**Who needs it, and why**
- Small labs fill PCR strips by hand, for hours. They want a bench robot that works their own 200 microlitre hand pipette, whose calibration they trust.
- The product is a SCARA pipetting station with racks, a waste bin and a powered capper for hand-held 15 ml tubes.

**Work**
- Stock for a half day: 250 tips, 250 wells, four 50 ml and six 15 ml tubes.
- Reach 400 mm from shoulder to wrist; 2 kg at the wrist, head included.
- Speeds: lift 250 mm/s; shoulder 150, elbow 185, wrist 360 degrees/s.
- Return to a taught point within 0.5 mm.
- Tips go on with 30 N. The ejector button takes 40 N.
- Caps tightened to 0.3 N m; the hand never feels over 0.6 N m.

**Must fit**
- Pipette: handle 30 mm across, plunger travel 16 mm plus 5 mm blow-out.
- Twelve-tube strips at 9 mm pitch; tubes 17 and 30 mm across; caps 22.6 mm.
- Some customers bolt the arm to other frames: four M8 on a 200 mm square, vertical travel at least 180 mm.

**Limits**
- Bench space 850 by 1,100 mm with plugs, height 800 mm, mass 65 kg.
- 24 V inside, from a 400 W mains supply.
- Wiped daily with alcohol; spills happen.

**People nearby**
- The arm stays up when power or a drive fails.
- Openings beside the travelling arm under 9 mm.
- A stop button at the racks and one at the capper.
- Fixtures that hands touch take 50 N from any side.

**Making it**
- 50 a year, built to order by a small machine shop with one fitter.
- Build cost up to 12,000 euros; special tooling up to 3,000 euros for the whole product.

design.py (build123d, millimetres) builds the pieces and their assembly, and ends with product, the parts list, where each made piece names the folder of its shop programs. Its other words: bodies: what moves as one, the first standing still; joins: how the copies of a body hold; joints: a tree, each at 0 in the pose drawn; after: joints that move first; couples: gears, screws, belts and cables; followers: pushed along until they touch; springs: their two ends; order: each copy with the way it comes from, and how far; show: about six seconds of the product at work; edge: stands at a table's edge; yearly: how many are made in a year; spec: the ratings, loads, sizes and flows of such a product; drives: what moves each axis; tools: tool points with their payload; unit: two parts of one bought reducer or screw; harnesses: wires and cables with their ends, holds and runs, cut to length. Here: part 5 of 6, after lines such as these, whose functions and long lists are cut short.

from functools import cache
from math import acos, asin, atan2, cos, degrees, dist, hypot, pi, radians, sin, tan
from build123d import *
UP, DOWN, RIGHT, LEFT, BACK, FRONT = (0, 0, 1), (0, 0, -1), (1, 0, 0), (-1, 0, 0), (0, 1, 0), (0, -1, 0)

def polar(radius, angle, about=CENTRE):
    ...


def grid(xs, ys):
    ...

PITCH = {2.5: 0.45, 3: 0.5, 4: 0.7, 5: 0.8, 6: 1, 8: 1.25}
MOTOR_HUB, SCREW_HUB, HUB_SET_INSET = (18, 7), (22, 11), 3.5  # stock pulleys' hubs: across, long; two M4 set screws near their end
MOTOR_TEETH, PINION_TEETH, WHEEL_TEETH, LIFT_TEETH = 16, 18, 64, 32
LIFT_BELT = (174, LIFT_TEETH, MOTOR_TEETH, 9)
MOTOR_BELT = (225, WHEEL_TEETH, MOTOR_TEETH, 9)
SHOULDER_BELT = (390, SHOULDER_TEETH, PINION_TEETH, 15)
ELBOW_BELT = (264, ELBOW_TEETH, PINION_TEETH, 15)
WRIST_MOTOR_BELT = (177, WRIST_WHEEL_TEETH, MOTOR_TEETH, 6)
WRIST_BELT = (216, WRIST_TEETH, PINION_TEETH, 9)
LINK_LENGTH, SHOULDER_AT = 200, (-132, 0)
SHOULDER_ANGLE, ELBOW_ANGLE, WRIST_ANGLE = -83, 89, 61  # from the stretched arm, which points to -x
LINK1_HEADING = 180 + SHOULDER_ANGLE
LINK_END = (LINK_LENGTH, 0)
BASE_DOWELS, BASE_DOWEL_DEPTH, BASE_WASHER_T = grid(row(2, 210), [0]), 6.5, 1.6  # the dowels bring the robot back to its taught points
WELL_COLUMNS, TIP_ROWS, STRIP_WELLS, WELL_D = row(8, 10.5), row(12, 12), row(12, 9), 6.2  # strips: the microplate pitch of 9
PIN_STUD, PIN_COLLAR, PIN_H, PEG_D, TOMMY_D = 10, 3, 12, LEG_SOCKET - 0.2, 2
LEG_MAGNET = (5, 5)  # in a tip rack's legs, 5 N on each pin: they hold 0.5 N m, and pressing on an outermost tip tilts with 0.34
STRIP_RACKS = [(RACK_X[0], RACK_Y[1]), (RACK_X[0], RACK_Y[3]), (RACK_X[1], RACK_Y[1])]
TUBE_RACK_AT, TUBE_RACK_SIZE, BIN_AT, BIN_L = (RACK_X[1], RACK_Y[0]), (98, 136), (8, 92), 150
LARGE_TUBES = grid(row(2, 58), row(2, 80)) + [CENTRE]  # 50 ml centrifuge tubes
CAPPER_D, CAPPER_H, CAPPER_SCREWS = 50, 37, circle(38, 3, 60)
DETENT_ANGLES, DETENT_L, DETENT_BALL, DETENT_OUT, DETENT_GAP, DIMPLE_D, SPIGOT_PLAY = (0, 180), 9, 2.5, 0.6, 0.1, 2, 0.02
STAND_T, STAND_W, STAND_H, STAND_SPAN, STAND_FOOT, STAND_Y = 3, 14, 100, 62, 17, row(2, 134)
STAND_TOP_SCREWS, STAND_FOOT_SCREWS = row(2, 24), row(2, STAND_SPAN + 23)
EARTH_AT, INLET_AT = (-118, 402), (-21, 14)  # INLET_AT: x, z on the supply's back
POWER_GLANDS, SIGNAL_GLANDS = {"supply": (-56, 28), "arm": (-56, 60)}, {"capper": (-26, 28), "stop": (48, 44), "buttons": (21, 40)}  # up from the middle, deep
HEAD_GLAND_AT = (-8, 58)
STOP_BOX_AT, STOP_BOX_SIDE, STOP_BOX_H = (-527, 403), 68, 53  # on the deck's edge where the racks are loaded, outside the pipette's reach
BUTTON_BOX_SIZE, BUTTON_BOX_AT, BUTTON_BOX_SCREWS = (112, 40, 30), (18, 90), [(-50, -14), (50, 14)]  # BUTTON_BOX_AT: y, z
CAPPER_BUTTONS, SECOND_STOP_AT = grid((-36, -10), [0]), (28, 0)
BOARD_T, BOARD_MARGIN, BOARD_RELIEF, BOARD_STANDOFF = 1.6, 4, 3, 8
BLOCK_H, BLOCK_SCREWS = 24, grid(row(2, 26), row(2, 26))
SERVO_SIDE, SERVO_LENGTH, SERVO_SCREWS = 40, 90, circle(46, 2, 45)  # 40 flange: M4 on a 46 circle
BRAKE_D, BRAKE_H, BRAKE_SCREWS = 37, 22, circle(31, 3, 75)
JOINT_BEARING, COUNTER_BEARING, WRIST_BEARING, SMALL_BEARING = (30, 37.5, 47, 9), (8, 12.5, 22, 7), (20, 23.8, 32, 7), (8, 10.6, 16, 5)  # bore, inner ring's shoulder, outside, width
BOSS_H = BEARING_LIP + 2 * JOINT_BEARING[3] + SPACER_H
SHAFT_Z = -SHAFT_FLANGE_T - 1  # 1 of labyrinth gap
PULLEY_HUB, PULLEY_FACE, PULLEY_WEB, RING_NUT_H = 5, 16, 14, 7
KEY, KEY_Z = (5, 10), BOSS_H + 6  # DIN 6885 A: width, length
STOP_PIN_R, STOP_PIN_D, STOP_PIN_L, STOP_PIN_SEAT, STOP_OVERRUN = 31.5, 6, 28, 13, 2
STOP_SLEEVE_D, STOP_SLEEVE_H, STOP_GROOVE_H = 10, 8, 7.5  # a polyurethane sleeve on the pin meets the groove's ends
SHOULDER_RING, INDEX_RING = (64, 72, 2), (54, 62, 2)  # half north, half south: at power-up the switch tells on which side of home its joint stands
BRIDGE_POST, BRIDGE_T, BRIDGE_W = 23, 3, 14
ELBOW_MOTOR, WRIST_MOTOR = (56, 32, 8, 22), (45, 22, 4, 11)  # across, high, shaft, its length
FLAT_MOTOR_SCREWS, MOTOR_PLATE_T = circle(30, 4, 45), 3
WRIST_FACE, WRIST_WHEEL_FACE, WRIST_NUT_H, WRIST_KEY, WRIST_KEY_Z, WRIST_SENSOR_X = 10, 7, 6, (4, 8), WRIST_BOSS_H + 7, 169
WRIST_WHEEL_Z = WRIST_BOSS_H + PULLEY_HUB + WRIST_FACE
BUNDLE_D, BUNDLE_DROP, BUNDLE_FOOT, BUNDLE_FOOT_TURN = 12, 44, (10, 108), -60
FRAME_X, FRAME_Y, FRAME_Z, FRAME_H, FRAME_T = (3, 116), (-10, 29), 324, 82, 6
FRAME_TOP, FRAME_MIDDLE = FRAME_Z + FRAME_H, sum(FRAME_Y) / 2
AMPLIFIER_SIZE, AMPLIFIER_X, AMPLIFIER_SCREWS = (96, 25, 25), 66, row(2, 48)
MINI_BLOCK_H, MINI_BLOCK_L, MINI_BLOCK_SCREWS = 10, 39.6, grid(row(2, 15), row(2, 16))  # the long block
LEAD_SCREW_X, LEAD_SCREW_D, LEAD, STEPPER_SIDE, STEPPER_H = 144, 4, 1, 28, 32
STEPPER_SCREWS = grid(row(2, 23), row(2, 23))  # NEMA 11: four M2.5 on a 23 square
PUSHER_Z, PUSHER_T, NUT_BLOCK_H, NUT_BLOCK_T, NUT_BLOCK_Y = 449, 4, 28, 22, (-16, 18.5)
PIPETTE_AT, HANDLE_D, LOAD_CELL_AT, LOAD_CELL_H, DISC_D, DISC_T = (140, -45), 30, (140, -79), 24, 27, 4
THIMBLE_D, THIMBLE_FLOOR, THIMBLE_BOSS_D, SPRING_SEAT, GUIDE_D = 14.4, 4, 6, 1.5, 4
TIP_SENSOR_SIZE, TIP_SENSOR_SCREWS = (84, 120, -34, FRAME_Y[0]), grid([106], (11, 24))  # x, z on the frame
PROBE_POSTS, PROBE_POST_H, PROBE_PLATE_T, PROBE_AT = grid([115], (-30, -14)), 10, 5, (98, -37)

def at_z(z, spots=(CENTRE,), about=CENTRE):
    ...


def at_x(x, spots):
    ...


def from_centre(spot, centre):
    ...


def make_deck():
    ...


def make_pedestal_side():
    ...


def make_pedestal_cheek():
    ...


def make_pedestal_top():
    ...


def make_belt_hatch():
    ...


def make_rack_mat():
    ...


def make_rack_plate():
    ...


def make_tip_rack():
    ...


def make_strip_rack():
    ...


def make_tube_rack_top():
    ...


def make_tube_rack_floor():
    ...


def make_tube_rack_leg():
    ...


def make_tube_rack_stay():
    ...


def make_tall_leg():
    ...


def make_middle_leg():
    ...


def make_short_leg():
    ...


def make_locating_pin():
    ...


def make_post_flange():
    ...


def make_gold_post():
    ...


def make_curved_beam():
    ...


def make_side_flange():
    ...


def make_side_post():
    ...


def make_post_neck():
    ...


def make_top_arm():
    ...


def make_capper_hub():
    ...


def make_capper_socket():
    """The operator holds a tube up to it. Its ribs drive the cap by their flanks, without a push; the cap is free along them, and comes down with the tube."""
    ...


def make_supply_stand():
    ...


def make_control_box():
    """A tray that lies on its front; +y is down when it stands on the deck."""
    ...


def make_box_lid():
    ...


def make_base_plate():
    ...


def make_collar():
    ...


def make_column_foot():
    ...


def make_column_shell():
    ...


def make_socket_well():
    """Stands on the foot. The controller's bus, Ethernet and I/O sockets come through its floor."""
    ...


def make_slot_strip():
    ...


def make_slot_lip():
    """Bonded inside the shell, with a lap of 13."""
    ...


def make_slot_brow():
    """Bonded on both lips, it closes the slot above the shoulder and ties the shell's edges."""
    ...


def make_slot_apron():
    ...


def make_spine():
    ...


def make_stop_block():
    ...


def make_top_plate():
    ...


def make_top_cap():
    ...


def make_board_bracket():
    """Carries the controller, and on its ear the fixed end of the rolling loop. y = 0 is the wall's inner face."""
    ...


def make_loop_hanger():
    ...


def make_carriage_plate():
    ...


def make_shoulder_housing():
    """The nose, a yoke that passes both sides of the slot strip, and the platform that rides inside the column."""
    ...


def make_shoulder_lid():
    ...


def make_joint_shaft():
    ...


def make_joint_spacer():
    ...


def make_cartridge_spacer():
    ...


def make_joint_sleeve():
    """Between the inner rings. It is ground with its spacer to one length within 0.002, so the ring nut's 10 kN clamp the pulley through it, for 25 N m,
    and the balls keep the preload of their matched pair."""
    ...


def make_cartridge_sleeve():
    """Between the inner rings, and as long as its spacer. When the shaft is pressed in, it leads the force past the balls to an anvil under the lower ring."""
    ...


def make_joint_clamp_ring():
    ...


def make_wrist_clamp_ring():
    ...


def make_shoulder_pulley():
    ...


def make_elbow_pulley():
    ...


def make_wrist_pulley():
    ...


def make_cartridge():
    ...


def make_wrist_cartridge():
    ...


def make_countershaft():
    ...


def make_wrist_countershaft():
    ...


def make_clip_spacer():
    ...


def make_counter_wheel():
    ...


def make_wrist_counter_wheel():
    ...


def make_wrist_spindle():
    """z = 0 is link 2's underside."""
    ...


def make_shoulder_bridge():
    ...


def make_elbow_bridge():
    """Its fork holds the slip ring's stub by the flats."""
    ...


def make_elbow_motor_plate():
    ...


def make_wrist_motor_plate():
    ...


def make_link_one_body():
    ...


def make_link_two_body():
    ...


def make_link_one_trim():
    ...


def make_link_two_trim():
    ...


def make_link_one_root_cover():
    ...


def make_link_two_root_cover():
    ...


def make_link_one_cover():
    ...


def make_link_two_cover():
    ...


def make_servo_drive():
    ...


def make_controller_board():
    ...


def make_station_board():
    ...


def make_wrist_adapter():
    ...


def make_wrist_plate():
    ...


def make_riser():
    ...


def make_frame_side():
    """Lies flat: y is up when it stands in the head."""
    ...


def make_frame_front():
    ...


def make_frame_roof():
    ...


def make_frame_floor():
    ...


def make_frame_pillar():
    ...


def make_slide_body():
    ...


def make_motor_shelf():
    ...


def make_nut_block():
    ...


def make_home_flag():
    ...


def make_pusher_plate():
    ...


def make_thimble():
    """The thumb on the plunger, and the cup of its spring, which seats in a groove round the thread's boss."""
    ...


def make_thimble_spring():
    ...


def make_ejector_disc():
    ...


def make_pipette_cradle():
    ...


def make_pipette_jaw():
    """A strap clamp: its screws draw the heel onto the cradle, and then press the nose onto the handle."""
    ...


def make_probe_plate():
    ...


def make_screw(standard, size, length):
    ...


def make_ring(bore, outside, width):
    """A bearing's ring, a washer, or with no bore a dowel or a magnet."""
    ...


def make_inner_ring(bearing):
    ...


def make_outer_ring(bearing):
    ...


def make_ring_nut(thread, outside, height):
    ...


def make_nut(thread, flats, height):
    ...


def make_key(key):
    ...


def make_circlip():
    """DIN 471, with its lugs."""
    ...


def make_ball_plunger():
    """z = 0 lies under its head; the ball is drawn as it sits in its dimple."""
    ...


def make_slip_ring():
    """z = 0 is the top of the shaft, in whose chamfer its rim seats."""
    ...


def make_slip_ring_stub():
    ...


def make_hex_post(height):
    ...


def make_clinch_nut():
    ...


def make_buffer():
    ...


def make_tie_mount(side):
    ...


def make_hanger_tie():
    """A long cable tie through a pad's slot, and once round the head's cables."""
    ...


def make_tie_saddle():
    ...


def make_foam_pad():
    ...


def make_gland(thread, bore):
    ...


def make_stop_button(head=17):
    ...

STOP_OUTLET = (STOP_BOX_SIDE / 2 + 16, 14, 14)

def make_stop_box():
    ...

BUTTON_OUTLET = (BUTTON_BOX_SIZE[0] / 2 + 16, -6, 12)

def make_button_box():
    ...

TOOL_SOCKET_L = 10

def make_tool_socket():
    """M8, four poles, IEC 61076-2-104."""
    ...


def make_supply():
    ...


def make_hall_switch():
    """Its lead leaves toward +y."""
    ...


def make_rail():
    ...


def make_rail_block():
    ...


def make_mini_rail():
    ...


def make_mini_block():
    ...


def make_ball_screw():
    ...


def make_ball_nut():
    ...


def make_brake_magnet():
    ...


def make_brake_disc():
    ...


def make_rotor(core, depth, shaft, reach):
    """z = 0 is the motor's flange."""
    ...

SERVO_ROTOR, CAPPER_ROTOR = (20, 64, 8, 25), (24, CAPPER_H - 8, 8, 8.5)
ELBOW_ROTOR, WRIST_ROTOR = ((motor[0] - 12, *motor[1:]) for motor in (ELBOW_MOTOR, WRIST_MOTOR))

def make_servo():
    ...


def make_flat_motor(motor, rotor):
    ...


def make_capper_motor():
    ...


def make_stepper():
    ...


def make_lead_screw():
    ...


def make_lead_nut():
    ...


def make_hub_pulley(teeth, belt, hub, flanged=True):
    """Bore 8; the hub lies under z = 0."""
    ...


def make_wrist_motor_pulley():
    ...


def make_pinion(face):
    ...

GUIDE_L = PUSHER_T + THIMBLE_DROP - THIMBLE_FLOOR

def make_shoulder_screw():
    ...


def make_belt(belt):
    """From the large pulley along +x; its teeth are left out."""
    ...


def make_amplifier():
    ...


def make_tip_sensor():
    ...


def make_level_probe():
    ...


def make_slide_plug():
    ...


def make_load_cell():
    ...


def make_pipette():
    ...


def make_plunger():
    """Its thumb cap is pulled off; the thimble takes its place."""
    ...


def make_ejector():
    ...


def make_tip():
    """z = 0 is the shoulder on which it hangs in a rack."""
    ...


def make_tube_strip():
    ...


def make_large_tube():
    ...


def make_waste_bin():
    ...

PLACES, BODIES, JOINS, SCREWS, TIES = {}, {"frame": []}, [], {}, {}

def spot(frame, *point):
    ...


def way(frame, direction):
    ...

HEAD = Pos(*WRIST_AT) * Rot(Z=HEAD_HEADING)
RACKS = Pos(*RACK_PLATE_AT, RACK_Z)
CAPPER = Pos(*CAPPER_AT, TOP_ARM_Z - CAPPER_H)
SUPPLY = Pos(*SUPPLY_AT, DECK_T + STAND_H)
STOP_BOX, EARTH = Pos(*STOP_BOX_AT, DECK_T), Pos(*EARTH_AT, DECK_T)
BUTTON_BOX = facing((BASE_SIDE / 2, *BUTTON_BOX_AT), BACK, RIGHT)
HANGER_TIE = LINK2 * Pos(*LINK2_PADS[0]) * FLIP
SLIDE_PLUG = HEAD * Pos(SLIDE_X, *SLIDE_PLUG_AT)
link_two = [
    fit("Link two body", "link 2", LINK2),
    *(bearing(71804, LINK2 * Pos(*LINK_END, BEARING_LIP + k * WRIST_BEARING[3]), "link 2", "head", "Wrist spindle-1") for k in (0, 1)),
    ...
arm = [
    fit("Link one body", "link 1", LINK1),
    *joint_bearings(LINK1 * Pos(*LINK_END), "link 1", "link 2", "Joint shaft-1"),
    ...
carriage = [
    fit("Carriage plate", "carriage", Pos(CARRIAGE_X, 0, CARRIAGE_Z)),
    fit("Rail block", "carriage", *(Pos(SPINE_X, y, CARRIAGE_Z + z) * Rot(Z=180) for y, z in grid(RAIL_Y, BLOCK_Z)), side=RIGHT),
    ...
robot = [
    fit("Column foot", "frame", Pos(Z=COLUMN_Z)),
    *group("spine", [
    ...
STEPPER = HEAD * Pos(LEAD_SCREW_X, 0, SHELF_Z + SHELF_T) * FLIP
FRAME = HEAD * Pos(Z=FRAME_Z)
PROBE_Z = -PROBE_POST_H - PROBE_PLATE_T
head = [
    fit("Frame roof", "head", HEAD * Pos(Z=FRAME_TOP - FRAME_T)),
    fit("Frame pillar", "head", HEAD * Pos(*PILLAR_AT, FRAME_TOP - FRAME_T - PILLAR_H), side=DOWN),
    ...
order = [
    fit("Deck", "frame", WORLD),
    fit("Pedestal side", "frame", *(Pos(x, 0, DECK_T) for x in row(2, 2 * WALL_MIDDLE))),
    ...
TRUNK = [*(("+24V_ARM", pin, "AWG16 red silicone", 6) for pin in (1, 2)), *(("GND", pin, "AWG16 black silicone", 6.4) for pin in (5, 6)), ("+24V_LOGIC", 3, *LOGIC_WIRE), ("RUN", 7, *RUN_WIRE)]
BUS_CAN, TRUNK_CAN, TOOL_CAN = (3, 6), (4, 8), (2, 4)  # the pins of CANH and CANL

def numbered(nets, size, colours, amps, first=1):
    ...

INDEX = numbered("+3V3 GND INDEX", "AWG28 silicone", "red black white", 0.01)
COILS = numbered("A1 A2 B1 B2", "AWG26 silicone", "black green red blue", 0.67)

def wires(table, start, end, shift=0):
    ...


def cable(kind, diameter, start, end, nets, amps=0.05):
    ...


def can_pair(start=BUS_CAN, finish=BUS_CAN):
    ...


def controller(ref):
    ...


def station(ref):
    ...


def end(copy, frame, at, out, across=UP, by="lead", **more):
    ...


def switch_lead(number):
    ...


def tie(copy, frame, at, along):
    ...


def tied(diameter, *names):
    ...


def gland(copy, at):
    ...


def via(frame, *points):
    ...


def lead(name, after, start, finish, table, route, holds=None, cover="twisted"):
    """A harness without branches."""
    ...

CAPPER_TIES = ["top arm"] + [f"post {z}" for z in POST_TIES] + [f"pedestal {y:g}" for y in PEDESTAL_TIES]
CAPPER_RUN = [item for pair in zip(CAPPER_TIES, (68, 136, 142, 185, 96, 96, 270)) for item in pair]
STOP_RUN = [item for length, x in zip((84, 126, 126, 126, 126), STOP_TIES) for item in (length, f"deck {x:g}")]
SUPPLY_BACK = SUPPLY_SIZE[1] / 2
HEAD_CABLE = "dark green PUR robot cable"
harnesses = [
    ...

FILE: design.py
    {"name": "Slide", "after": "@stepper",
     "ends": {"motor": end("Stepper-1", STEPPER, (-STEPPER_SIDE / 2, 0, -8), LEFT, BACK), "switch": switch_lead(5), "plug": end("Slide plug-1", SLIDE_PLUG, (-6, 2.5, 15), UP, BACK, "spring", pitch=1.5)},
     "runs": [["motor", 37, *via(HEAD, (110, 6, 558)), "plug"], {"via": ["switch", 0, *via(HEAD, (112, 14.5, 489), (102, 11, 494), (95, 4, 515), (95, 4, 546), (101, 9, 554)), "plug"], "dressed": True}],
     "wires": wires(COILS, "motor", "plug") + wires(INDEX, "switch", "plug", shift=4)},
    lead("Load cell", "@stepper", end("Load cell-1", HEAD * Pos(*LOAD_CELL_AT), (*polar(6.5, 45), PUSHER_Z - 14), (*polar(1, 45), 0)),
         end("Amplifier-1", FRAME, (80, FRAME_MIDDLE + AMPLIFIER_SIZE[1] / 2, 22), BACK, RIGHT, "spring", pitch=2), numbered("EXC+ EXC- SIG+ SIG-", "AWG30 silicone", "red black green white", 0.02),
         [62, "pusher", 150, *via(HEAD, (161, 22, 456), (134, 40, 482), (104, 24, 490)), "slide", 145, *via(HEAD, (98, 30, 440), (86, 37, 400), (80, 38, 356))],
         {"pusher": tie("Pusher plate-1", HEAD, (157, -22, PUSHER_Z + PUSHER_T / 2), BACK), **tied(2.8, "slide")}, "sleeve"),
    {"name": "Head", "after": "Tip-40",
     "ends": {"slide": end("Slide plug-1", SLIDE_PLUG, (-6, 4, -15), DOWN, BACK, "mould"), "amplifier": end("Amplifier-1", FRAME, (60, FRAME_MIDDLE, FRAME_T + AMPLIFIER_SIZE[2]), UP, RIGHT),
              "probe": end("Level probe-1", FRAME * Pos(*PROBE_AT), (0, 5.5, PROBE_Z - 6), BACK), "sensor": end("Tip sensor-1", FRAME, (TIP_SENSOR_SIZE[0], -24, 26), LEFT),
              **{ref: station(ref) for ref in ("J5", "J6", "J7", "J8")}},
     "holds": {**tied(11, "head", "base"), **tied(5.8, "frame top"), **tied(4.5, "frame floor"), "hanger": {"by": "Hanger tie-1", "at": spot(HANGER_TIE, 0, 0, BUNDLE_DROP), "along": way(HANGER_TIE, LEFT)}, "gland": gland("Gland M20-1", HEAD_GLAND_AT)},
     "runs": [{"via": ["slide", 120, *via(HEAD, (104, 19, 470)), "frame top", 130, *via(HEAD, (80, 44, 355)), "head"], "cover": "grey sleeve"},
              ["amplifier", 130, *via(HEAD, (60, 24, 386), (54, 46, 372), (38, 42, 346)), "head"],
              ["probe", 47, "frame floor", 145, *via(HEAD, (100, 40, 312), (78, 52, 302), (48, 48, 322)), "head"], ["sensor", 140, *via(HEAD, (52, -18, 362), (44, 10, 370), (44, 38, 358)), "head"],
              {"via": ["head", 270, [-312, 185, 318], [-302, 222, 300], [-310, 246, 340], [-314, 222, 390], "hanger",
                       620, [-231, 212, 392], [-160, 230, 310], [-70, 260, 215], [-25, 220, 170], [-15, 152, 165], "base",
                       470, [75, 85, 168], [110, 150, 160], [170, 300, 75], [170, 350, 80], "gland"], "cover": "white ties"},
              *(["gland", 145, ref] for ref in ("J5", "J6", "J7", "J8"))],
     "cables": [cable(f"7x0.14 {HEAD_CABLE}", 4.8, "slide", "J5", "A1 A2 B1 B2 +3V3 GND INDEX"), cable(f"3x0.14 {HEAD_CABLE}", 4.5, "amplifier", "J6", "+24V_LOGIC GND FORCE"),
                cable(f"3x0.14 {HEAD_CABLE}", 4.5, "probe", "J7", "+24V_LOGIC GND LEVEL"), cable("3x0.14 orange PUR robot cable", 4.5, "sensor", "J8", "+24V_LOGIC GND TIP")]},
    lead("Arm supply", "Tip-40", station("J2"), controller("J1"), TRUNK,
         [110, [45, 360, 48], "gland", 350, [150, 345, 34], [140, 270, 40], [70, 165, 70], "arm saddle", 150, [32, 134, 180], [-4, 112, 206]],
         {"gland": gland("Gland M16-2", POWER_GLANDS["arm"]), **tied(8.4, "arm saddle")}, "sleeve") | can_pair(TRUNK_CAN, TRUNK_CAN),
    lead("Capper", "Tip-40", end("Capper motor-1", CAPPER, (0, CAPPER_D / 2, 28), BACK), station("J3"), numbered("CAPPER_A CAPPER_B", "AWG22 600 V", "red black", 0.4),
         [82, [4, -196, 400], [24, -202, 412], *CAPPER_RUN, [142, 290, 50], [140, 324, 60], "gland", 95, [55, 342, 68]],
         {**tied(3.6, *CAPPER_TIES), "gland": gland("Gland M12-1", SIGNAL_GLANDS["capper"])}, "grey sleeve"),
    lead("Supply", "Tip-40", end("Supply-1", SUPPLY, (26, SUPPLY_BACK, 12), BACK, RIGHT, "ferrule", pitch=8), station("J1"), numbered("GND +24V", "AWG14 silicone", "black red", 14.5),
         [365, [-150, 452, 112], [-132, 420, 100], [-136, 300, 85], [-146, 225, 50], [-138, 205, 20], "supply", 425, [0, 140, 13], [120, 200, 13], [145, 305, 26], "gland", 100, [50, 348, 40]],
         {**tied(8, "supply"), "gland": gland("Gland M16-1", POWER_GLANDS["supply"])}, "sleeve"),
    lead("Earth", "Tip-40", end("Supply-1", SUPPLY, (8, SUPPLY_BACK, 12), BACK, RIGHT, "ferrule"),
         end("Earth washer-1", EARTH, (0, 0, 0.5), (*polar(1, 120), 0), UP, "ring M4"), [("PE", 1, "0.75 mm2 green-yellow", 0)], [160, [-172, 452, 80], [-145, 438, 30]], cover="shrink"),
    {"name": "Stop", "after": "Tip-40", "ends": {"a": end("Stop box-1", STOP_BOX, STOP_OUTLET, RIGHT), "b": station("J4")},
     "holds": {**tied(4.8, *STOP_RUN[1::2]), "gland": gland("Gland M12-2", SIGNAL_GLANDS["stop"])},
     "runs": [["a", *STOP_RUN, 220, [150, 420, 40], [165, 370, 110], "gland", 100, [45, 342, 136], "b"]],
     "cables": [cable("4x0.25 grey PUR cable", 4.8, "a", "b", "+24V_LOGIC STOP_LINK +24V_LOGIC RUN_LINK", 0.25)]},
    {"name": "Buttons", "after": "Tip-40", "ends": {"a": end("Button box-1", BUTTON_BOX, BUTTON_OUTLET, RIGHT), "b": station("J9")},
     "holds": {"gland": gland("Gland M12-3", SIGNAL_GLANDS["buttons"])},
     "runs": [["a", 305, [150, 200, 90], [165, 310, 105], "gland", 85, [60, 340, 109], "b"]],
     "cables": [cable("7x0.14 grey PUR cable", 4.8, "a", "b", "STOP_LINK STOP RUN_LINK RUN +24V_LOGIC CAP UNCAP", 0.25)]},
    {"name": "Ethernet", "ends": {"a": controller("J3"), "b": {"by": "open", "at": [190, 430, 3], "out": list(FRONT)}}, "holds": tied(5, "data saddle"),
     "runs": [["a", 195, [45, 118, 204], [105, 100, 184], "data saddle", 435, [150, 130, 50], [190, 260, 8], "b"]],
     "cables": [{"kind": "yellow Cat6 patch cable", "d": 5, "from": "a", "to": "b", "amps": 0.1}]},
    {"name": "Mains", "ends": {"a": end("Supply-1", SUPPLY, (INLET_AT[0], SUPPLY_BACK, INLET_AT[1]), BACK, RIGHT, "C13"), "b": {"by": "open", "at": [-120, 500, 3.3], "out": list(LEFT)}},
     "runs": [["a", 205, [-205, 510, 90], [-180, 505, 20], "b"]],  # a pull draws the cord out of its inlet
     "cables": [{"kind": "3x0.75 mains cord", "d": 6.4, "from": "a", "to": "b", "cores": [["L", "1", "1", "brown", 2], ["N", "2", "2", "blue", 2], ["PE", "3", "3", "green-yellow", 0]]}]},
]

if __name__ == "__main__":
    assembly = Compound(children=[
        PLACES["Link two body"][0] * make_link_two_body(),  # Link two body-1
        *[place * make_outer_ring(WRIST_BEARING) for place in PLACES["Bearing 71804 outer"]],  # Bearing 71804 outer
        *[place * make_inner_ring(WRIST_BEARING) for place in PLACES["Bearing 71804 inner"]],  # Bearing 71804 inner
        PLACES["Wrist clamp ring"][0] * make_wrist_clamp_ring(),  # Wrist clamp ring-1
        PLACES["Wrist spindle"][0] * make_wrist_spindle(),  # Wrist spindle-1
        PLACES["Key 4x8"][0] * make_key(WRIST_KEY),  # Key 4x8-1
        *[place * make_hall_switch() for place in PLACES["Hall switch"]],  # Hall switch
        PLACES["Wrist pulley"][0] * make_wrist_pulley(),  # Wrist pulley-1
        PLACES["Ring nut M20"][0] * make_ring_nut(20, 32, WRIST_NUT_H),  # Ring nut M20-1
        PLACES["Wrist cartridge"][0] * make_wrist_cartridge(),  # Wrist cartridge-1

        *[place * make_outer_ring(SMALL_BEARING) for place in PLACES["Bearing 688 outer"]],  # Bearing 688 outer
        *[place * make_inner_ring(SMALL_BEARING) for place in PLACES["Bearing 688 inner"]],  # Bearing 688 inner
        PLACES["Wrist countershaft"][0] * make_wrist_countershaft(),  # Wrist countershaft-1
        PLACES["Clip spacer"][0] * make_clip_spacer(),  # Clip spacer-1
        PLACES["Wrist pinion"][0] * make_pinion(WRIST_FACE),  # Wrist pinion-1
        *[place * make_circlip() for place in PLACES["Circlip"]],  # Circlip
        PLACES["Wrist counter wheel"][0] * make_wrist_counter_wheel(),  # Wrist counter wheel-1
        *[place * make_ring(3.2, 7, 0.5) for place in PLACES["Washer M3"]],  # Washer M3
        PLACES["Wrist motor"][0] * make_flat_motor(WRIST_MOTOR, WRIST_ROTOR),  # Wrist motor-1
        PLACES["Wrist rotor"][0] * make_rotor(*WRIST_ROTOR),  # Wrist rotor-1
        PLACES["Wrist motor plate"][0] * make_wrist_motor_plate(),  # Wrist motor plate-1
        PLACES["Wrist motor pulley"][0] * make_wrist_motor_pulley(),  # Wrist motor pulley-1
        *[place * make_ring(4.3, 9, 0.8) for place in PLACES["Washer M4"]],  # Washer M4
        PLACES["Wrist belt"][0] * make_belt(WRIST_BELT),  # Wrist belt-1
        PLACES["Wrist motor belt"][0] * make_belt(WRIST_MOTOR_BELT),  # Wrist motor belt-1
        *[place * make_servo_drive() for place in PLACES["Servo drive"]],  # Servo drive
        *[place * make_tie_mount(12) for place in PLACES["Tie mount"]],  # Tie mount
        *[place * make_tie_mount(22) for place in PLACES["Tie pad"]],  # Tie pad
        PLACES["Hanger tie"][0] * make_hanger_tie(),  # Hanger tie-1
        PLACES["Tool socket"][0] * make_tool_socket(),  # Tool socket-1
        PLACES["Slip ring"][0] * make_slip_ring(),  # Slip ring-1
        PLACES["Slip ring stub"][0] * make_slip_ring_stub(),  # Slip ring stub-1
        *[place * make_joint_shaft() for place in PLACES["Joint shaft"]],  # Joint shaft
        *[place * make_ring(0, STOP_PIN_D, STOP_PIN_L) for place in PLACES["Stop pin"]],  # Stop pin
        *[place * make_ring(STOP_PIN_D, STOP_SLEEVE_D, STOP_SLEEVE_H) for place in PLACES["Stop sleeve"]],  # Stop sleeve
        PLACES["Link two trim"][0] * make_link_two_trim(),  # Link two trim-1
        PLACES["Link two root cover"][0] * make_link_two_root_cover(),  # Link two root cover-1
        PLACES["Link two cover"][0] * make_link_two_cover(),  # Link two cover-1
        PLACES["Link one body"][0] * make_link_one_body(),  # Link one body-1
        *[place * make_outer_ring(JOINT_BEARING) for place in PLACES["Bearing 7906 outer"]],  # Bearing 7906 outer
        *[place * make_inner_ring(JOINT_BEARING) for place in PLACES["Bearing 7906 inner"]],  # Bearing 7906 inner
        *[place * make_joint_spacer() for place in PLACES["Joint spacer"]],  # Joint spacer
        *[place * make_joint_sleeve() for place in PLACES["Joint sleeve"]],  # Joint sleeve
        *[place * make_joint_clamp_ring() for place in PLACES["Joint clamp ring"]],  # Joint clamp ring
        *[place * make_foam_pad() for place in PLACES["Foam pad"]],  # Foam pad
        *[place * make_key(KEY) for place in PLACES["Key 5x10"]],  # Key 5x10
        PLACES["Elbow pulley"][0] * make_elbow_pulley(),  # Elbow pulley-1
        *[place * make_ring_nut(30, 41, RING_NUT_H) for place in PLACES["Ring nut M30"]],  # Ring nut M30
        *[place * make_ring(0, 4, 2) for place in PLACES["Magnet"]],  # Magnet
        PLACES["Elbow motor"][0] * make_flat_motor(ELBOW_MOTOR, ELBOW_ROTOR),  # Elbow motor-1
        PLACES["Elbow rotor"][0] * make_rotor(*ELBOW_ROTOR),  # Elbow rotor-1
        PLACES["Elbow motor plate"][0] * make_elbow_motor_plate(),  # Elbow motor plate-1
        *[place * make_hub_pulley(MOTOR_TEETH, MOTOR_BELT[3], MOTOR_HUB) for place in PLACES["Motor pulley"]],  # Motor pulley
        *[place * make_cartridge() for place in PLACES["Cartridge"]],  # Cartridge
        *[place * make_outer_ring(COUNTER_BEARING) for place in PLACES["Bearing 608 outer"]],  # Bearing 608 outer
        *[place * make_inner_ring(COUNTER_BEARING) for place in PLACES["Bearing 608 inner"]],  # Bearing 608 inner
        *[place * make_cartridge_spacer() for place in PLACES["Cartridge spacer"]],  # Cartridge spacer
        *[place * make_cartridge_sleeve() for place in PLACES["Cartridge sleeve"]],  # Cartridge sleeve
        *[place * make_countershaft() for place in PLACES["Countershaft"]],  # Countershaft
        *[place * make_pinion(PULLEY_FACE) for place in PLACES["Pinion"]],  # Pinion
        *[place * make_counter_wheel() for place in PLACES["Counter wheel"]],  # Counter wheel
        PLACES["Elbow belt"][0] * make_belt(ELBOW_BELT),  # Elbow belt-1
        *[place * make_belt(MOTOR_BELT) for place in PLACES["Motor belt"]],  # Motor belt
        *[place * make_hex_post(BRIDGE_POST) for place in PLACES["Bridge post"]],  # Bridge post
        PLACES["Elbow bridge"][0] * make_elbow_bridge(),  # Elbow bridge-1
        PLACES["Link one trim"][0] * make_link_one_trim(),  # Link one trim-1
        PLACES["Link one root cover"][0] * make_link_one_root_cover(),  # Link one root cover-1
        PLACES["Link one cover"][0] * make_link_one_cover(),  # Link one cover-1
        PLACES["Carriage plate"][0] * make_carriage_plate(),  # Carriage plate-1
        *[place * make_rail_block() for place in PLACES["Rail block"]],  # Rail block
        PLACES["Shoulder housing"][0] * make_shoulder_housing(),  # Shoulder housing-1
        *[place * make_servo() for place in PLACES["Servo"]],  # Servo
        *[place * make_rotor(*SERVO_ROTOR) for place in PLACES["Servo rotor"]],  # Servo rotor
        PLACES["Loop hanger"][0] * make_loop_hanger(),  # Loop hanger-1
        PLACES["Column foot"][0] * make_column_foot(),  # Column foot-1
        *[place * make_ring(0, 4, 16) for place in PLACES["Dowel 4x16"]],  # Dowel 4x16
        PLACES["Spine"][0] * make_spine(),  # Spine-1
        *[place * make_rail() for place in PLACES["Rail"]],  # Rail
        PLACES["Stop block"][0] * make_stop_block(),  # Stop block-1
        *[place * make_buffer() for place in PLACES["Buffer"]],  # Buffer
        PLACES["Ball screw"][0] * make_ball_screw(),  # Ball screw-1
        PLACES["Ball nut"][0] * make_ball_nut(),  # Ball nut-1
        PLACES["Screw pulley"][0] * make_hub_pulley(LIFT_TEETH, LIFT_BELT[3], SCREW_HUB, False),  # Screw pulley-1
        PLACES["Lift belt"][0] * make_belt(LIFT_BELT),  # Lift belt-1
        PLACES["Board bracket"][0] * make_board_bracket(),  # Board bracket-1
        *[place * make_ring(3, 4.2, BOARD_STANDOFF) for place in PLACES["Standoff"]],  # Standoff
        PLACES["Controller board"][0] * make_controller_board(),  # Controller board-1
        PLACES["Socket well"][0] * make_socket_well(),  # Socket well-1
        PLACES["Shoulder pulley"][0] * make_shoulder_pulley(),  # Shoulder pulley-1
        PLACES["Shoulder index ring"][0] * make_ring(*SHOULDER_RING),  # Shoulder index ring-1
        PLACES["Shoulder belt"][0] * make_belt(SHOULDER_BELT),  # Shoulder belt-1
        PLACES["Shoulder bridge"][0] * make_shoulder_bridge(),  # Shoulder bridge-1
        PLACES["Shoulder lid"][0] * make_shoulder_lid(),  # Shoulder lid-1
        PLACES["Top plate"][0] * make_top_plate(),  # Top plate-1
        PLACES["Brake magnet"][0] * make_brake_magnet(),  # Brake magnet-1
        PLACES["Brake disc"][0] * make_brake_disc(),  # Brake disc-1
        PLACES["Slot strip"][0] * make_slot_strip(),  # Slot strip-1
        PLACES["Top cap"][0] * make_top_cap(),  # Top cap-1
        PLACES["Column shell"][0] * make_column_shell(),  # Column shell-1
        *[place * make_slot_lip() for place in PLACES["Slot lip"]],  # Slot lip
        PLACES["Slot brow"][0] * make_slot_brow(),  # Slot brow-1
        PLACES["Slot apron"][0] * make_slot_apron(),  # Slot apron-1
        PLACES["Collar"][0] * make_collar(),  # Collar-1
        PLACES["Base plate"][0] * make_base_plate(),  # Base plate-1
        PLACES["Frame roof"][0] * make_frame_roof(),  # Frame roof-1
        PLACES["Frame pillar"][0] * make_frame_pillar(),  # Frame pillar-1
        PLACES["Frame floor"][0] * make_frame_floor(),  # Frame floor-1
        PLACES["Amplifier"][0] * make_amplifier(),  # Amplifier-1
        *[place * make_frame_side() for place in PLACES["Frame side"]],  # Frame side
        PLACES["Frame front"][0] * make_frame_front(),  # Frame front-1
        PLACES["Riser"][0] * make_riser(),  # Riser-1
        PLACES["Slide body"][0] * make_slide_body(),  # Slide body-1
        PLACES["Mini rail"][0] * make_mini_rail(),  # Mini rail-1
        PLACES["Slide plug"][0] * make_slide_plug(),  # Slide plug-1
        PLACES["Tip sensor"][0] * make_tip_sensor(),  # Tip sensor-1
        *[place * make_hex_post(PROBE_POST_H) for place in PLACES["Probe post"]],  # Probe post
        PLACES["Probe plate"][0] * make_probe_plate(),  # Probe plate-1
        PLACES["Level probe"][0] * make_level_probe(),  # Level probe-1
        PLACES["Pipette cradle"][0] * make_pipette_cradle(),  # Pipette cradle-1
        PLACES["Pipette"][0] * make_pipette(),  # Pipette-1
        PLACES["Plunger"][0] * make_plunger(),  # Plunger-1
        PLACES["Ejector"][0] * make_ejector(),  # Ejector-1
        PLACES["Pipette jaw"][0] * make_pipette_jaw(),  # Pipette jaw-1
        PLACES["Mini block"][0] * make_mini_block(),  # Mini block-1
        PLACES["Nut block"][0] * make_nut_block(),  # Nut block-1
        PLACES["Home flag"][0] * make_home_flag(),  # Home flag-1
        PLACES["Pusher plate"][0] * make_pusher_plate(),  # Pusher plate-1
        PLACES["Thimble guide"][0] * make_shoulder_screw(),  # Thimble guide-1
        PLACES["Thimble spring"][0] * make_thimble_spring(),  # Thimble spring-1
        PLACES["Thimble"][0] * make_thimble(),  # Thimble-1
        PLACES["Load cell"][0] * make_load_cell(),  # Load cell-1
        PLACES["Ejector disc"][0] * make_ejector_disc(),  # Ejector disc-1
        PLACES["Stepper"][0] * make_stepper(),  # Stepper-1
        PLACES["Lead screw"][0] * make_lead_screw(),  # Lead screw-1
        PLACES["Lead nut"][0] * make_lead_nut(),  # Lead nut-1
        PLACES["Motor shelf"][0] * make_motor_shelf(),  # Motor shelf-1
        PLACES["Deck"][0] * make_deck(),  # Deck-1
        *[place * make_pedestal_side() for place in PLACES["Pedestal side"]],  # Pedestal side
        *[place * make_pedestal_cheek() for place in PLACES["Pedestal cheek"]],  # Pedestal cheek
        PLACES["Stop box"][0] * make_stop_box(),  # Stop box-1
        PLACES["Button box"][0] * make_button_box(),  # Button box-1
        PLACES["Second stop button"][0] * make_stop_button(15),  # Second stop button-1
        PLACES["Earth washer"][0] * make_ring(4.3, 8, 0.5),  # Earth washer-1
        PLACES["Pedestal top"][0] * make_pedestal_top(),  # Pedestal top-1
        PLACES["Belt hatch"][0] * make_belt_hatch(),  # Belt hatch-1
        *[place * make_ring(0, 6, 16) for place in PLACES["Dowel 6x16"]],  # Dowel 6x16
        *[place * make_ring(0, 6, 20) for place in PLACES["Dowel 6x20"]],  # Dowel 6x20
        *[place * make_tie_saddle() for place in PLACES["Tie saddle"]],  # Tie saddle
        *[place * make_ring(8.4, 16, BASE_WASHER_T) for place in PLACES["Washer M8"]],  # Washer M8
        PLACES["Rack mat"][0] * make_rack_mat(),  # Rack mat-1
        PLACES["Rack plate"][0] * make_rack_plate(),  # Rack plate-1
        *[place * make_locating_pin() for place in PLACES["Locating pin"]],  # Locating pin
        *[place * make_middle_leg() for place in PLACES["Middle leg"]],  # Middle leg
        *[place * make_strip_rack() for place in PLACES["Strip rack"]],  # Strip rack
        *[place * make_tube_strip() for place in PLACES["Tube strip"]],  # Tube strip
        *[place * make_short_leg() for place in PLACES["Short leg"]],  # Short leg
        *[place * make_tip_rack() for place in PLACES["Tip rack"]],  # Tip rack
        *[place * make_tall_leg() for place in PLACES["Tall leg"]],  # Tall leg
        *[place * make_ring(0, *LEG_MAGNET) for place in PLACES["Leg magnet"]],  # Leg magnet
        *[place * make_tip() for place in PLACES["Tip"]],  # Tip
        PLACES["Tube rack floor"][0] * make_tube_rack_floor(),  # Tube rack floor-1
        *[place * make_tube_rack_leg() for place in PLACES["Tube rack leg"]],  # Tube rack leg
        PLACES["Tube rack stay"][0] * make_tube_rack_stay(),  # Tube rack stay-1
        PLACES["Tube rack top"][0] * make_tube_rack_top(),  # Tube rack top-1
        PLACES["Large tube"][0] * make_large_tube(),  # Large tube-1
        PLACES["Waste bin"][0] * make_waste_bin(),  # Waste bin-1
        PLACES["Supply"][0] * make_supply(),  # Supply-1
        *[place * make_supply_stand() for place in PLACES["Supply stand"]],  # Supply stand
        PLACES["Control box"][0] * make_control_box(),  # Control box-1
        *[place * make_clinch_nut() for place in PLACES["Clinch nut"]],  # Clinch nut
        PLACES["Station board"][0] * make_station_board(),  # Station board-1
        *[place * make_gland(12, 5.3) for place in PLACES["Gland M12"]],  # Gland M12
        *[place * make_nut(12, 16, 4) for place in PLACES["Gland nut M12"]],  # Gland nut M12
        *[place * make_gland(16, 8.6) for place in PLACES["Gland M16"]],  # Gland M16
        *[place * make_nut(16, 20, 4) for place in PLACES["Gland nut M16"]],  # Gland nut M16
        PLACES["Gland M20"][0] * make_gland(20, 11.4),  # Gland M20-1
        PLACES["Gland nut M20"][0] * make_nut(20, 25, 4),  # Gland nut M20-1
        PLACES["Stop button"][0] * make_stop_button(),  # Stop button-1
        PLACES["Post flange"][0] * make_post_flange(),  # Post flange-1
        PLACES["Gold post"][0] * make_gold_post(),  # Gold post-1
        PLACES["Side flange"][0] * make_side_flange(),  # Side flange-1
        PLACES["Side post"][0] * make_side_post(),  # Side post-1
        PLACES["Curved beam"][0] * make_curved_beam(),  # Curved beam-1
        PLACES["Post neck"][0] * make_post_neck(),  # Post neck-1
        PLACES["Capper motor"][0] * make_capper_motor(),  # Capper motor-1
        PLACES["Capper shaft"][0] * make_rotor(*CAPPER_ROTOR),  # Capper shaft-1
        PLACES["Top arm"][0] * make_top_arm(),  # Top arm-1
        PLACES["Capper hub"][0] * make_capper_hub(),  # Capper hub-1
        PLACES["Capper socket"][0] * make_capper_socket(),  # Capper socket-1
        *[place * make_ball_plunger() for place in PLACES["Ball plunger"]],  # Ball plunger
        *[place * make_ring(0, 3, 10) for place in PLACES["Dowel 3x10"]],  # Dowel 3x10
        PLACES["Wrist adapter"][0] * make_wrist_adapter(),  # Wrist adapter-1
        *[place * make_ring(*INDEX_RING) for place in PLACES["Index ring"]],  # Index ring
        PLACES["Wrist plate"][0] * make_wrist_plate(),  # Wrist plate-1
        PLACES["Box lid"][0] * make_box_lid(),  # Box lid-1
        *[place * make_screw("ISO10642", 3, 10) for place in PLACES["Countersunk screw M3x10"]],  # Countersunk screw M3x10
        *[place * make_screw("ISO10642", 3, 12) for place in PLACES["Countersunk screw M3x12"]],  # Countersunk screw M3x12
        *[place * make_screw("ISO10642", 3, 16) for place in PLACES["Countersunk screw M3x16"]],  # Countersunk screw M3x16
        *[place * make_screw("ISO10642", 3, 8) for place in PLACES["Countersunk screw M3x8"]],  # Countersunk screw M3x8
        *[place * make_screw("ISO10642", 4, 12) for place in PLACES["Countersunk screw M4x12"]],  # Countersunk screw M4x12
        *[place * make_screw("ISO10642", 4, 16) for place in PLACES["Countersunk screw M4x16"]],  # Countersunk screw M4x16
        *[place * make_screw("ISO10642", 5, 25) for place in PLACES["Countersunk screw M5x25"]],  # Countersunk screw M5x25
        *[place * make_screw("ISO10642", 6, 20) for place in PLACES["Countersunk screw M6x20"]],  # Countersunk screw M6x20
        *[place * make_screw("ISO4026", 4, 5) for place in PLACES["Set screw M4x5"]],  # Set screw M4x5
        *[place * make_screw("ISO4026", 4, 6) for place in PLACES["Set screw M4x6"]],  # Set screw M4x6
        *[place * make_screw("ISO4762", 2.5, 12) for place in PLACES["Cap screw M2.5x12"]],  # Cap screw M2.5x12
        *[place * make_screw("ISO4762", 2.5, 6) for place in PLACES["Cap screw M2.5x6"]],  # Cap screw M2.5x6
        *[place * make_screw("ISO4762", 3, 12) for place in PLACES["Cap screw M3x12"]],  # Cap screw M3x12
        *[place * make_screw("ISO4762", 3, 20) for place in PLACES["Cap screw M3x20"]],  # Cap screw M3x20
        *[place * make_screw("ISO4762", 3, 25) for place in PLACES["Cap screw M3x25"]],  # Cap screw M3x25
        *[place * make_screw("ISO4762", 3, 8) for place in PLACES["Cap screw M3x8"]],  # Cap screw M3x8
        *[place * make_screw("ISO4762", 4, 10) for place in PLACES["Cap screw M4x10"]],  # Cap screw M4x10
        *[place * make_screw("ISO4762", 4, 12) for place in PLACES["Cap screw M4x12"]],  # Cap screw M4x12
        *[place * make_screw("ISO4762", 4, 16) for place in PLACES["Cap screw M4x16"]],  # Cap screw M4x16
        *[place * make_screw("ISO4762", 4, 20) for place in PLACES["Cap screw M4x20"]],  # Cap screw M4x20
        *[place * make_screw("ISO4762", 4, 25) for place in PLACES["Cap screw M4x25"]],  # Cap screw M4x25
        *[place * make_screw("ISO4762", 4, 35) for place in PLACES["Cap screw M4x35"]],  # Cap screw M4x35
        *[place * make_screw("ISO4762", 4, 40) for place in PLACES["Cap screw M4x40"]],  # Cap screw M4x40
        *[place * make_screw("ISO4762", 4, 8) for place in PLACES["Cap screw M4x8"]],  # Cap screw M4x8
        *[place * make_screw("ISO4762", 5, 12) for place in PLACES["Cap screw M5x12"]],  # Cap screw M5x12
        *[place * make_screw("ISO4762", 5, 20) for place in PLACES["Cap screw M5x20"]],  # Cap screw M5x20
        *[place * make_screw("ISO4762", 6, 20) for place in PLACES["Cap screw M6x20"]],  # Cap screw M6x20
        *[place * make_screw("ISO4762", 6, 30) for place in PLACES["Cap screw M6x30"]],  # Cap screw M6x30
        *[place * make_screw("ISO7380", 3, 10) for place in PLACES["Button screw M3x10"]],  # Button screw M3x10
        *[place * make_screw("ISO7380", 3, 12) for place in PLACES["Button screw M3x12"]],  # Button screw M3x12
        *[place * make_screw("ISO7380", 3, 6) for place in PLACES["Button screw M3x6"]],  # Button screw M3x6
        *[place * make_screw("ISO7380", 3, 8) for place in PLACES["Button screw M3x8"]],  # Button screw M3x8
        *[place * make_screw("ISO7380", 4, 10) for place in PLACES["Button screw M4x10"]],  # Button screw M4x10
        *[place * make_screw("ISO7380", 4, 8) for place in PLACES["Button screw M4x8"]],  # Button screw M4x8
        *[place * make_screw("ISO7380", 8, 25) for place in PLACES["Button screw M8x25"]],  # Button screw M8x25
        PLACES["Cap screw M6x40"][0] * make_screw("ISO4762", 6, 40),  # Cap screw M6x40-1
        PLACES["Earth screw M4x10"][0] * make_screw("ISO7380", 4, 10),  # Earth screw M4x10-1
        PLACES["Set screw M4x12"][0] * make_screw("ISO4026", 4, 12),  # Set screw M4x12-1
    ])


# ================================================================ The product
def made(material, finish, *names, **more):
    return {name: {"folder": name.lower().replace(" ", "_"), "material": material, "finish": finish, **more} for name in names}


def bought(what, finish, material, grams, *threads, **more):
    return {"bought": what, "finish": finish, "material": material, "grams": grams, "threads": [thread for some in threads for thread in some], **more}


def threads(size, depth, spots, into, male=False, pitch=None):
    return [{"male": male, "d": size, "pitch": pitch or PITCH[size], "from": list(point), "to": [p + depth * i for p, i in zip(point, into)]} for point in spots]


def hub_threads(hub):
    z, wall = HUB_SET_INSET - hub[1], hub[0] / 2 - 4
    return threads(4, wall, [(4, 0, z)], RIGHT) + threads(4, wall, [(0, 4, z)], BACK)


def hinge(name, on, moves, at, *travel):
    return {"name": name, "type": "hinge", "on": on, "moves": moves, "at": at, "axis": list(UP), **({"range": list(travel)} if travel else {})}


def slide(name, on, moves, at, *travel, **more):
    return {"name": name, "type": "slide", "on": on, "moves": moves, "at": at, "axis": list(UP), "range": list(travel), **more}


def belted(follows, drive, wheel, driver, band):
    return {"follows": follows, "drive": drive, "between": [wheel, driver], "belt": band}


def over(rack_at, well, wrist):
    """The joint angles that bring the pipette over a well."""
    target = from_centre(spot(RACKS * Pos(*rack_at), *well), SHOULDER_AT)
    x, y, _ = spot(Pos(*LINK_END) * Rot(Z=WRIST_ANGLE + wrist), *PIPETTE_AT)
    forearm = hypot(x, y)
    bend = acos((hypot(*target) ** 2 - LINK_LENGTH ** 2 - forearm ** 2) / (2 * LINK_LENGTH * forearm))
    heading = atan2(target[1], target[0]) - atan2(forearm * sin(bend), LINK_LENGTH + forearm * cos(bend))
    return {"shoulder": round(degrees(heading) % 360 - LINK1_HEADING, 2), "elbow": round(degrees(bend - atan2(y, x)) - ELBOW_ANGLE, 2), "wrist": wrist}


OVER_TUBE, OVER_WELL, OVER_BIN = over(TUBE_RACK_AT, LARGE_TUBES[1], -55), over(STRIP_RACKS[2], (WELL_COLUMNS[4], STRIP_WELLS[6]), 0), over(BIN_AT, (0, -15), 40)
STRETCHED = {"shoulder": -SHOULDER_ANGLE, "elbow": -ELBOW_ANGLE, "wrist": -WRIST_ANGLE}
TIP_FALL, BENCH_EDGE = 114, 600
ALUMINIUM, SHEET, STEEL = "aluminium 6061-T6", "aluminium 5052-H32", "steel C45"
SATIN, GOLD, BLACK, ORANGE = "aluminium", "brass", "black paint", "#e0560f plastic"  # gold and black are dyed anodising on the made pieces
SERVO = "brushless servo motor 24 V 100 W, 40 flange, 0.32 N m, 3000 rpm, with 14-bit encoder"
ELBOW_SERVO = "flat brushless servo motor 24 V 60 W, 0.2 N m, 3000 rpm, with 14-bit encoder"
WRIST_SERVO = "flat brushless servo motor 24 V 30 W, 0.085 N m, 3400 rpm, with 14-bit encoder"
CAPPER_MOTOR = "DC gear motor 24 V 8 W, 60 rpm, 0.6 N m"
STEPPER_UNIT = "stepper motor NEMA 11, 0.67 A, 0.06 N m, with ball screw 4x1 and flange nut"
BALL_SCREW = "ball screw 12x10 with flange nut, ends machined"
BRAKE = "spring-applied brake 24 V 5 W, 0.5 N m"
HAND_PIPETTE = "hand pipette 20-200 microlitres, with sprung plunger and ejector"
JOINT_BEARING_NAME = "angular-contact ball bearing 7906, 30x47x9, sealed, matched for light preload"
WRIST_BEARING_NAME = "angular-contact ball bearing 71804, 20x32x7, 25 degrees, greased, matched for light preload"
STOP_STATION = "emergency stop station, 22 mm button with two NC contacts, 24 V 3 A, with gland and cable"
BUTTON_STATION = "slim control station: emergency stop with two NC contacts and two shrouded push buttons, 24 V 3 A, with gland and cable"
SLIP_RING_UNIT = "capsule slip ring 18x28, gold contacts, two rings of 5 A and four of 2 A with a CAN pair, with leads"
BELTS = {"Lift belt": LIFT_BELT, "Motor belt": MOTOR_BELT, "Shoulder belt": SHOULDER_BELT, "Elbow belt": ELBOW_BELT, "Wrist motor belt": WRIST_MOTOR_BELT, "Wrist belt": WRIST_BELT}

product = {
    "name": "SCARA pipetting lab robot",
    "yearly": 50,
    "pieces": {
        **made(ALUMINIUM, SATIN, "Deck", "Pedestal side", "Pedestal cheek", "Pedestal top", "Tip rack", "Strip rack", "Tube rack top", "Tube rack floor",
               "Side flange", "Side post", "Post neck", "Top arm", "Capper hub", "Base plate", "Collar", "Top cap", "Shoulder housing", "Shoulder lid",
               "Link one body", "Link two body", "Link one cover", "Link two cover", "Link one root cover", "Link two root cover",
               "Tall leg", "Middle leg", "Short leg", "Tube rack leg", "Tube rack stay", "Cartridge spacer", "Cartridge sleeve", "Joint clamp ring", "Wrist clamp ring",
               "Shoulder pulley", "Elbow pulley", "Wrist pulley", "Counter wheel", "Wrist counter wheel", "Cartridge", "Wrist cartridge", "Shoulder bridge",
               "Elbow bridge", "Elbow motor plate", "Wrist motor plate", "Wrist plate", "Riser", "Frame side", "Frame front", "Frame roof", "Frame floor",
               "Frame pillar", "Nut block", "Home flag", "Pipette cradle", "Probe plate", "Thimble"),
        **made(SHEET, SATIN, "Slot apron", "Belt hatch"),
        **made(SHEET, "#e0560f paint", "Slot brow"),
        **made("stainless steel 430", "stainless steel", "Locating pin", threads=threads(5, PIN_STUD - 2, at_z(-PIN_STUD), UP, male=True)),
        **made("stainless steel 304", "stainless steel", "Pusher plate"),
        **made("spring steel", "steel", "Thimble spring"),
        **made("PETG", "black plastic", "Socket well"),
        **made(ALUMINIUM, GOLD, "Rack plate", "Post flange", "Gold post", "Curved beam"),
        **made(SHEET, GOLD, "Supply stand", "Control box", "Box lid"),
        **made(SHEET, BLACK, "Board bracket", "Loop hanger", "Slot lip"),
        **made(ALUMINIUM, BLACK, "Column foot", "Spine", "Stop block", "Top plate", "Carriage plate", "Wrist adapter", "Slide body", "Motor shelf", "Ejector disc", "Pipette jaw"),
        **made("aluminium 6063-T6", SATIN, "Column shell"),
        **made("aluminium 6063-T6", "#e0560f paint", "Slot strip"),
        **made(STEEL, "blackened steel", "Countershaft", "Wrist countershaft", "Joint spacer", "Joint sleeve", "Clip spacer"),
        **made(STEEL, "blackened steel", "Joint shaft", threads=threads(30, RING_NUT_H + 0.5, at_z(BOSS_H + PULLEY_WEB - SHAFT_Z + 0.5), UP, True, 1.5)),
        **made(STEEL, "blackened steel", "Wrist spindle", threads=threads(20, WRIST_NUT_H + 0.5, at_z(WRIST_WHEEL_Z + 0.5), UP, True, 1)),
        **made("brass C360", "brass", "Capper socket"),
        **made("acetal (POM)", ORANGE, "Link one trim", "Link two trim"),
        **made("acetal (POM)", "black plastic", "Rack mat"),
        **made("FR4", "green", "Servo drive", "Controller board", "Station board"),
        **{name: {"bought": f"{standard} M{size}x{length}"} for name, (standard, size, length) in SCREWS.items()},
        **{f"Bearing {size} {ring}": {"bought": f"BEARING {size}"} for size in (608, 688) for ring in ("inner", "outer")},
        **{name: bought(f"toothed belt HTD {size[0]}-3M-{size[3]}", "black rubber", "rubber", round(size[0] * size[3] / 400)) for name, size in BELTS.items()},
        "Washer M3": {"bought": "ISO7089 M3"},
        "Washer M4": {"bought": "ISO7089 M4"},
        "Washer M8": {"bought": "ISO7089 M8"},
        "Dowel 3x10": {"bought": "ISO2338 3x10"},
        "Dowel 4x16": {"bought": "ISO2338 4x16"},
        "Dowel 6x16": {"bought": "ISO2338 6x16"},
        "Dowel 6x20": {"bought": "ISO2338 6x20"},
        "Stop pin": bought("hardened dowel pin ISO 8734 6x28", "steel", "hardened steel", 6.2),
        "Stop sleeve": bought("polyurethane buffer sleeve 6x10x8, 90 Shore A", "black rubber", "polyurethane", 0.5),
        "Thimble guide": bought("shoulder screw 4x16, M3", "stainless steel", "stainless steel", 2.6, threads(3, THIMBLE_FLOOR - 0.2, at_z(-GUIDE_L), DOWN, True)),
        "Magnet": {"bought": "MAGNET 4x2"},
        "Leg magnet": {"bought": "MAGNET 5x5"},
        "Shoulder index ring": bought("bonded NdFeB ring magnet 72x64x2, two poles on its face", "blackened steel", "NdFeB", 10),
        "Index ring": bought("bonded NdFeB ring magnet 62x54x2, two poles on its face", "blackened steel", "NdFeB", 9),
        "Earth washer": bought("serrated lock washer DIN 6798 A 4.3", "zinc steel", "spring steel", 0.2),
        "Tie saddle": bought("screw-down cable tie saddle, M4", "black plastic", "PA6", 0.8),
        "Standoff": {"bought": "STANDOFF M3x8"},
        "Clinch nut": {"bought": "CLINCH M3"},
        "Gland M12": bought("cable gland M12x1.5 for 3 to 7 mm", "black plastic", "PA6", 4, threads(12, 8, at_z(0), DOWN, True, 1.5)),
        "Gland M16": bought("cable gland M16x1.5 for 4.5 to 10 mm", "black plastic", "PA6", 9, threads(16, 8, at_z(0), DOWN, True, 1.5)),
        "Gland M20": bought("cable gland M20x1.5 with four-hole seal", "black plastic", "PA6", 16, threads(20, 8, at_z(0), DOWN, True, 1.5)),
        "Gland nut M12": bought("gland locknut M12x1.5", "black plastic", "PA6", 1, threads(12, 4, at_z(0), UP, pitch=1.5)),
        "Gland nut M16": bought("gland locknut M16x1.5", "black plastic", "PA6", 1.5, threads(16, 4, at_z(0), UP, pitch=1.5)),
        "Gland nut M20": bought("gland locknut M20x1.5", "black plastic", "PA6", 3, threads(20, 4, at_z(0), UP, pitch=1.5)),
        "Stop button": bought(STOP_STATION, "red plastic", "PA6", 40, threads(22, 10, at_z(0), DOWN, True, 1)),
        "Stop box": bought(STOP_STATION, "yellow plastic", "PC", 130, threads(22, 10, at_z(STOP_BOX_H), DOWN, pitch=1)),
        "Second stop button": bought(BUTTON_STATION, "red plastic", "PA6", 35, threads(22, 10, at_z(0), DOWN, True, 1)),
        "Button box": bought(BUTTON_STATION, "yellow plastic", "PC", 110, threads(22, 10, at_z(BUTTON_BOX_SIZE[2], [SECOND_STOP_AT]), DOWN, pitch=1)),
        "Slip ring": bought(SLIP_RING_UNIT, "black plastic", "PC", 12),
        "Slip ring stub": bought(SLIP_RING_UNIT, "black plastic", "PC", 4),
        "Ball plunger": bought("ball plunger M4x9 with head, ball 2.5, 8 to 14 N", "blackened steel", "steel", 1.2, threads(4, DETENT_L, at_z(0), DOWN, True)),
        "Bearing 7906 outer": bought(JOINT_BEARING_NAME, "steel", "steel", 31),
        "Bearing 7906 inner": bought(JOINT_BEARING_NAME, "steel", "steel", 19),
        "Bearing 71804 outer": bought(WRIST_BEARING_NAME, "steel", "steel", 12),
        "Bearing 71804 inner": bought(WRIST_BEARING_NAME, "steel", "steel", 6),
        "Ring nut M30": bought("self-locking ring nut M30x1.5", "blackened steel", "steel", 36, threads(30, RING_NUT_H, at_z(0), UP, pitch=1.5)),
        "Ring nut M20": bought("self-locking ring nut M20x1", "blackened steel", "steel", 22, threads(20, WRIST_NUT_H, at_z(0), UP, pitch=1)),
        "Key 5x10": bought("parallel key DIN 6885 A 5x5x10", "steel", "steel", 2),
        "Key 4x8": bought("parallel key DIN 6885 A 4x4x8", "steel", "steel", 1),
        "Circlip": bought("circlip DIN 471 8x0.8", "blackened steel", "spring steel", 0.2, flexible=True),
        "Bridge post": bought("hexagon spacer M3x23, male-female", "brass", "brass", 4.7, threads(3, 5, at_z(0), DOWN, True), threads(3, 7, at_z(BRIDGE_POST), DOWN)),
        "Probe post": bought("hexagon spacer M3x10, male-female", "brass", "brass", 2.1, threads(3, 5, at_z(0), DOWN, True), threads(3, 7, at_z(PROBE_POST_H), DOWN)),
        "Buffer": bought("rubber buffer 10x8 with M4 stud", "black rubber", "rubber", 2, threads(4, 6, at_z(0), DOWN, True)),
        "Tie mount": bought("self-adhesive cable tie mount 12x12", "white plastic", "ABS", 0.3),
        "Tie pad": bought("self-adhesive cable tie mount 22x22", "#e8e4d8 plastic", "ABS", 0.8),
        "Hanger tie": bought("cable tie 3.6x200", "#e8e4d8 plastic", "PA6", 0.8, flexible=True),
        "Rail": bought("profile rail size 15, 380 long", "steel", "steel", 475),
        "Rail block": bought("ball guide block size 15, preloaded", "steel", "steel", 150, threads(4, 6, at_x(BLOCK_H, BLOCK_SCREWS), LEFT)),
        "Mini rail": bought("miniature profile rail size 9, 140 long", "stainless steel", "stainless steel", 55),
        "Mini block": bought("miniature ball guide block size 9, long", "stainless steel", "stainless steel", 26, threads(3, 3.8, at_x(MINI_BLOCK_H, MINI_BLOCK_SCREWS), LEFT)),
        "Ball screw": bought(BALL_SCREW, "steel", "steel", 400),
        "Ball nut": bought(BALL_SCREW, "steel", "steel", 130),
        "Brake magnet": bought(BRAKE, "blackened steel", "steel", 120, threads(3, 7, at_z(BRAKE_H, BRAKE_SCREWS), DOWN)),
        "Brake disc": bought(BRAKE, "steel", "steel", 15),
        "Servo": bought(SERVO, BLACK, "aluminium", 380, threads(4, 8, at_z(0, SERVO_SCREWS), DOWN)),
        "Servo rotor": bought(SERVO, "steel", "steel", 120),
        "Elbow motor": bought(ELBOW_SERVO, BLACK, "aluminium", 190, threads(3, 6.5, at_z(0, FLAT_MOTOR_SCREWS), DOWN)),
        "Elbow rotor": bought(ELBOW_SERVO, "steel", "steel", 100),
        "Wrist motor": bought(WRIST_SERVO, BLACK, "aluminium", 75, threads(3, 6.5, at_z(0, FLAT_MOTOR_SCREWS), DOWN)),
        "Wrist rotor": bought(WRIST_SERVO, "steel", "steel", 40),

        "Capper motor": bought(CAPPER_MOTOR, BLACK, "steel", 210, threads(4, 8, at_z(-CAPPER_H, CAPPER_SCREWS), UP)),
        "Capper shaft": bought(CAPPER_MOTOR, "steel", "steel", 50),
        "Stepper": bought(STEPPER_UNIT, BLACK, "steel", 90, threads(2.5, 4.5, at_z(0, STEPPER_SCREWS), DOWN)),
        "Lead screw": bought(STEPPER_UNIT, "steel", "steel", 38),
        "Lead nut": bought(STEPPER_UNIT, "steel", "steel", 10),
        "Motor pulley": bought("flanged pulley HTD 16-3M-9 with hub, bore 8", SATIN, "aluminium", 7, hub_threads(MOTOR_HUB)),
        "Wrist motor pulley": bought("flanged pulley HTD 16-3M-6, D-bore 4", SATIN, "aluminium", 3),
        "Screw pulley": bought("plain pulley HTD 32-3M-9 with hub, bore 8", SATIN, "aluminium", 27, hub_threads(SCREW_HUB)),
        "Pinion": bought("plain pulley HTD 18-3M-15, bore 8 H7", "steel", "steel", 16),
        "Wrist pinion": bought("plain pulley HTD 18-3M-9, bore 8 H7", "steel", "steel", 10),
        "Hall switch": bought("flange-mount Hall switch 3.3 V, 3 mT, with leads", "black plastic", "PA6", 2),
        "Tool socket": bought("panel socket M8, four poles, 3 A, with leads", "stainless steel", "brass", 7, threads(8, TOOL_SOCKET_L, at_z(0), UP, True)),
        "Foam pad": bought("self-adhesive foam pad 22x22x1", "#e8e0c8 plastic", "foam", 0.1),
        "Supply": bought("enclosed power supply 230 V to 24 V 400 W, with fused C14 inlet, mains switch and earth terminal", "zinc steel", "steel", 750, threads(3, 7, at_z(0, grid(STAND_TOP_SCREWS, STAND_Y)), UP)),
        "Amplifier": bought("load cell amplifier 24 V 1 W", "black plastic", "ABS", 55, threads(3, 7, at_z(0, grid(AMPLIFIER_SCREWS, [0])), UP)),
        "Tip sensor": bought("laser distance sensor 24 V 1 W, 50 to 350 mm", "black plastic", "PC", 40, threads(3, 6.5, at_z(0, PROBE_POSTS), UP)),
        "Level probe": bought("ultrasonic level sensor 24 V 0.8 W, beam of 8 degrees, M5 stud", "black plastic", "PA6", 6, threads(5, 5, at_z(0), UP, True)),
        "Slide plug": bought("through connector, 7 poles, 3 A", "#e8e4d0 plastic", "PA6", 6),
        "Load cell": bought("miniature load cell 100 N", "stainless steel", "stainless steel", 18, threads(3, 7, at_z(0), DOWN), threads(3, 7, at_z(-LOAD_CELL_H), UP)),
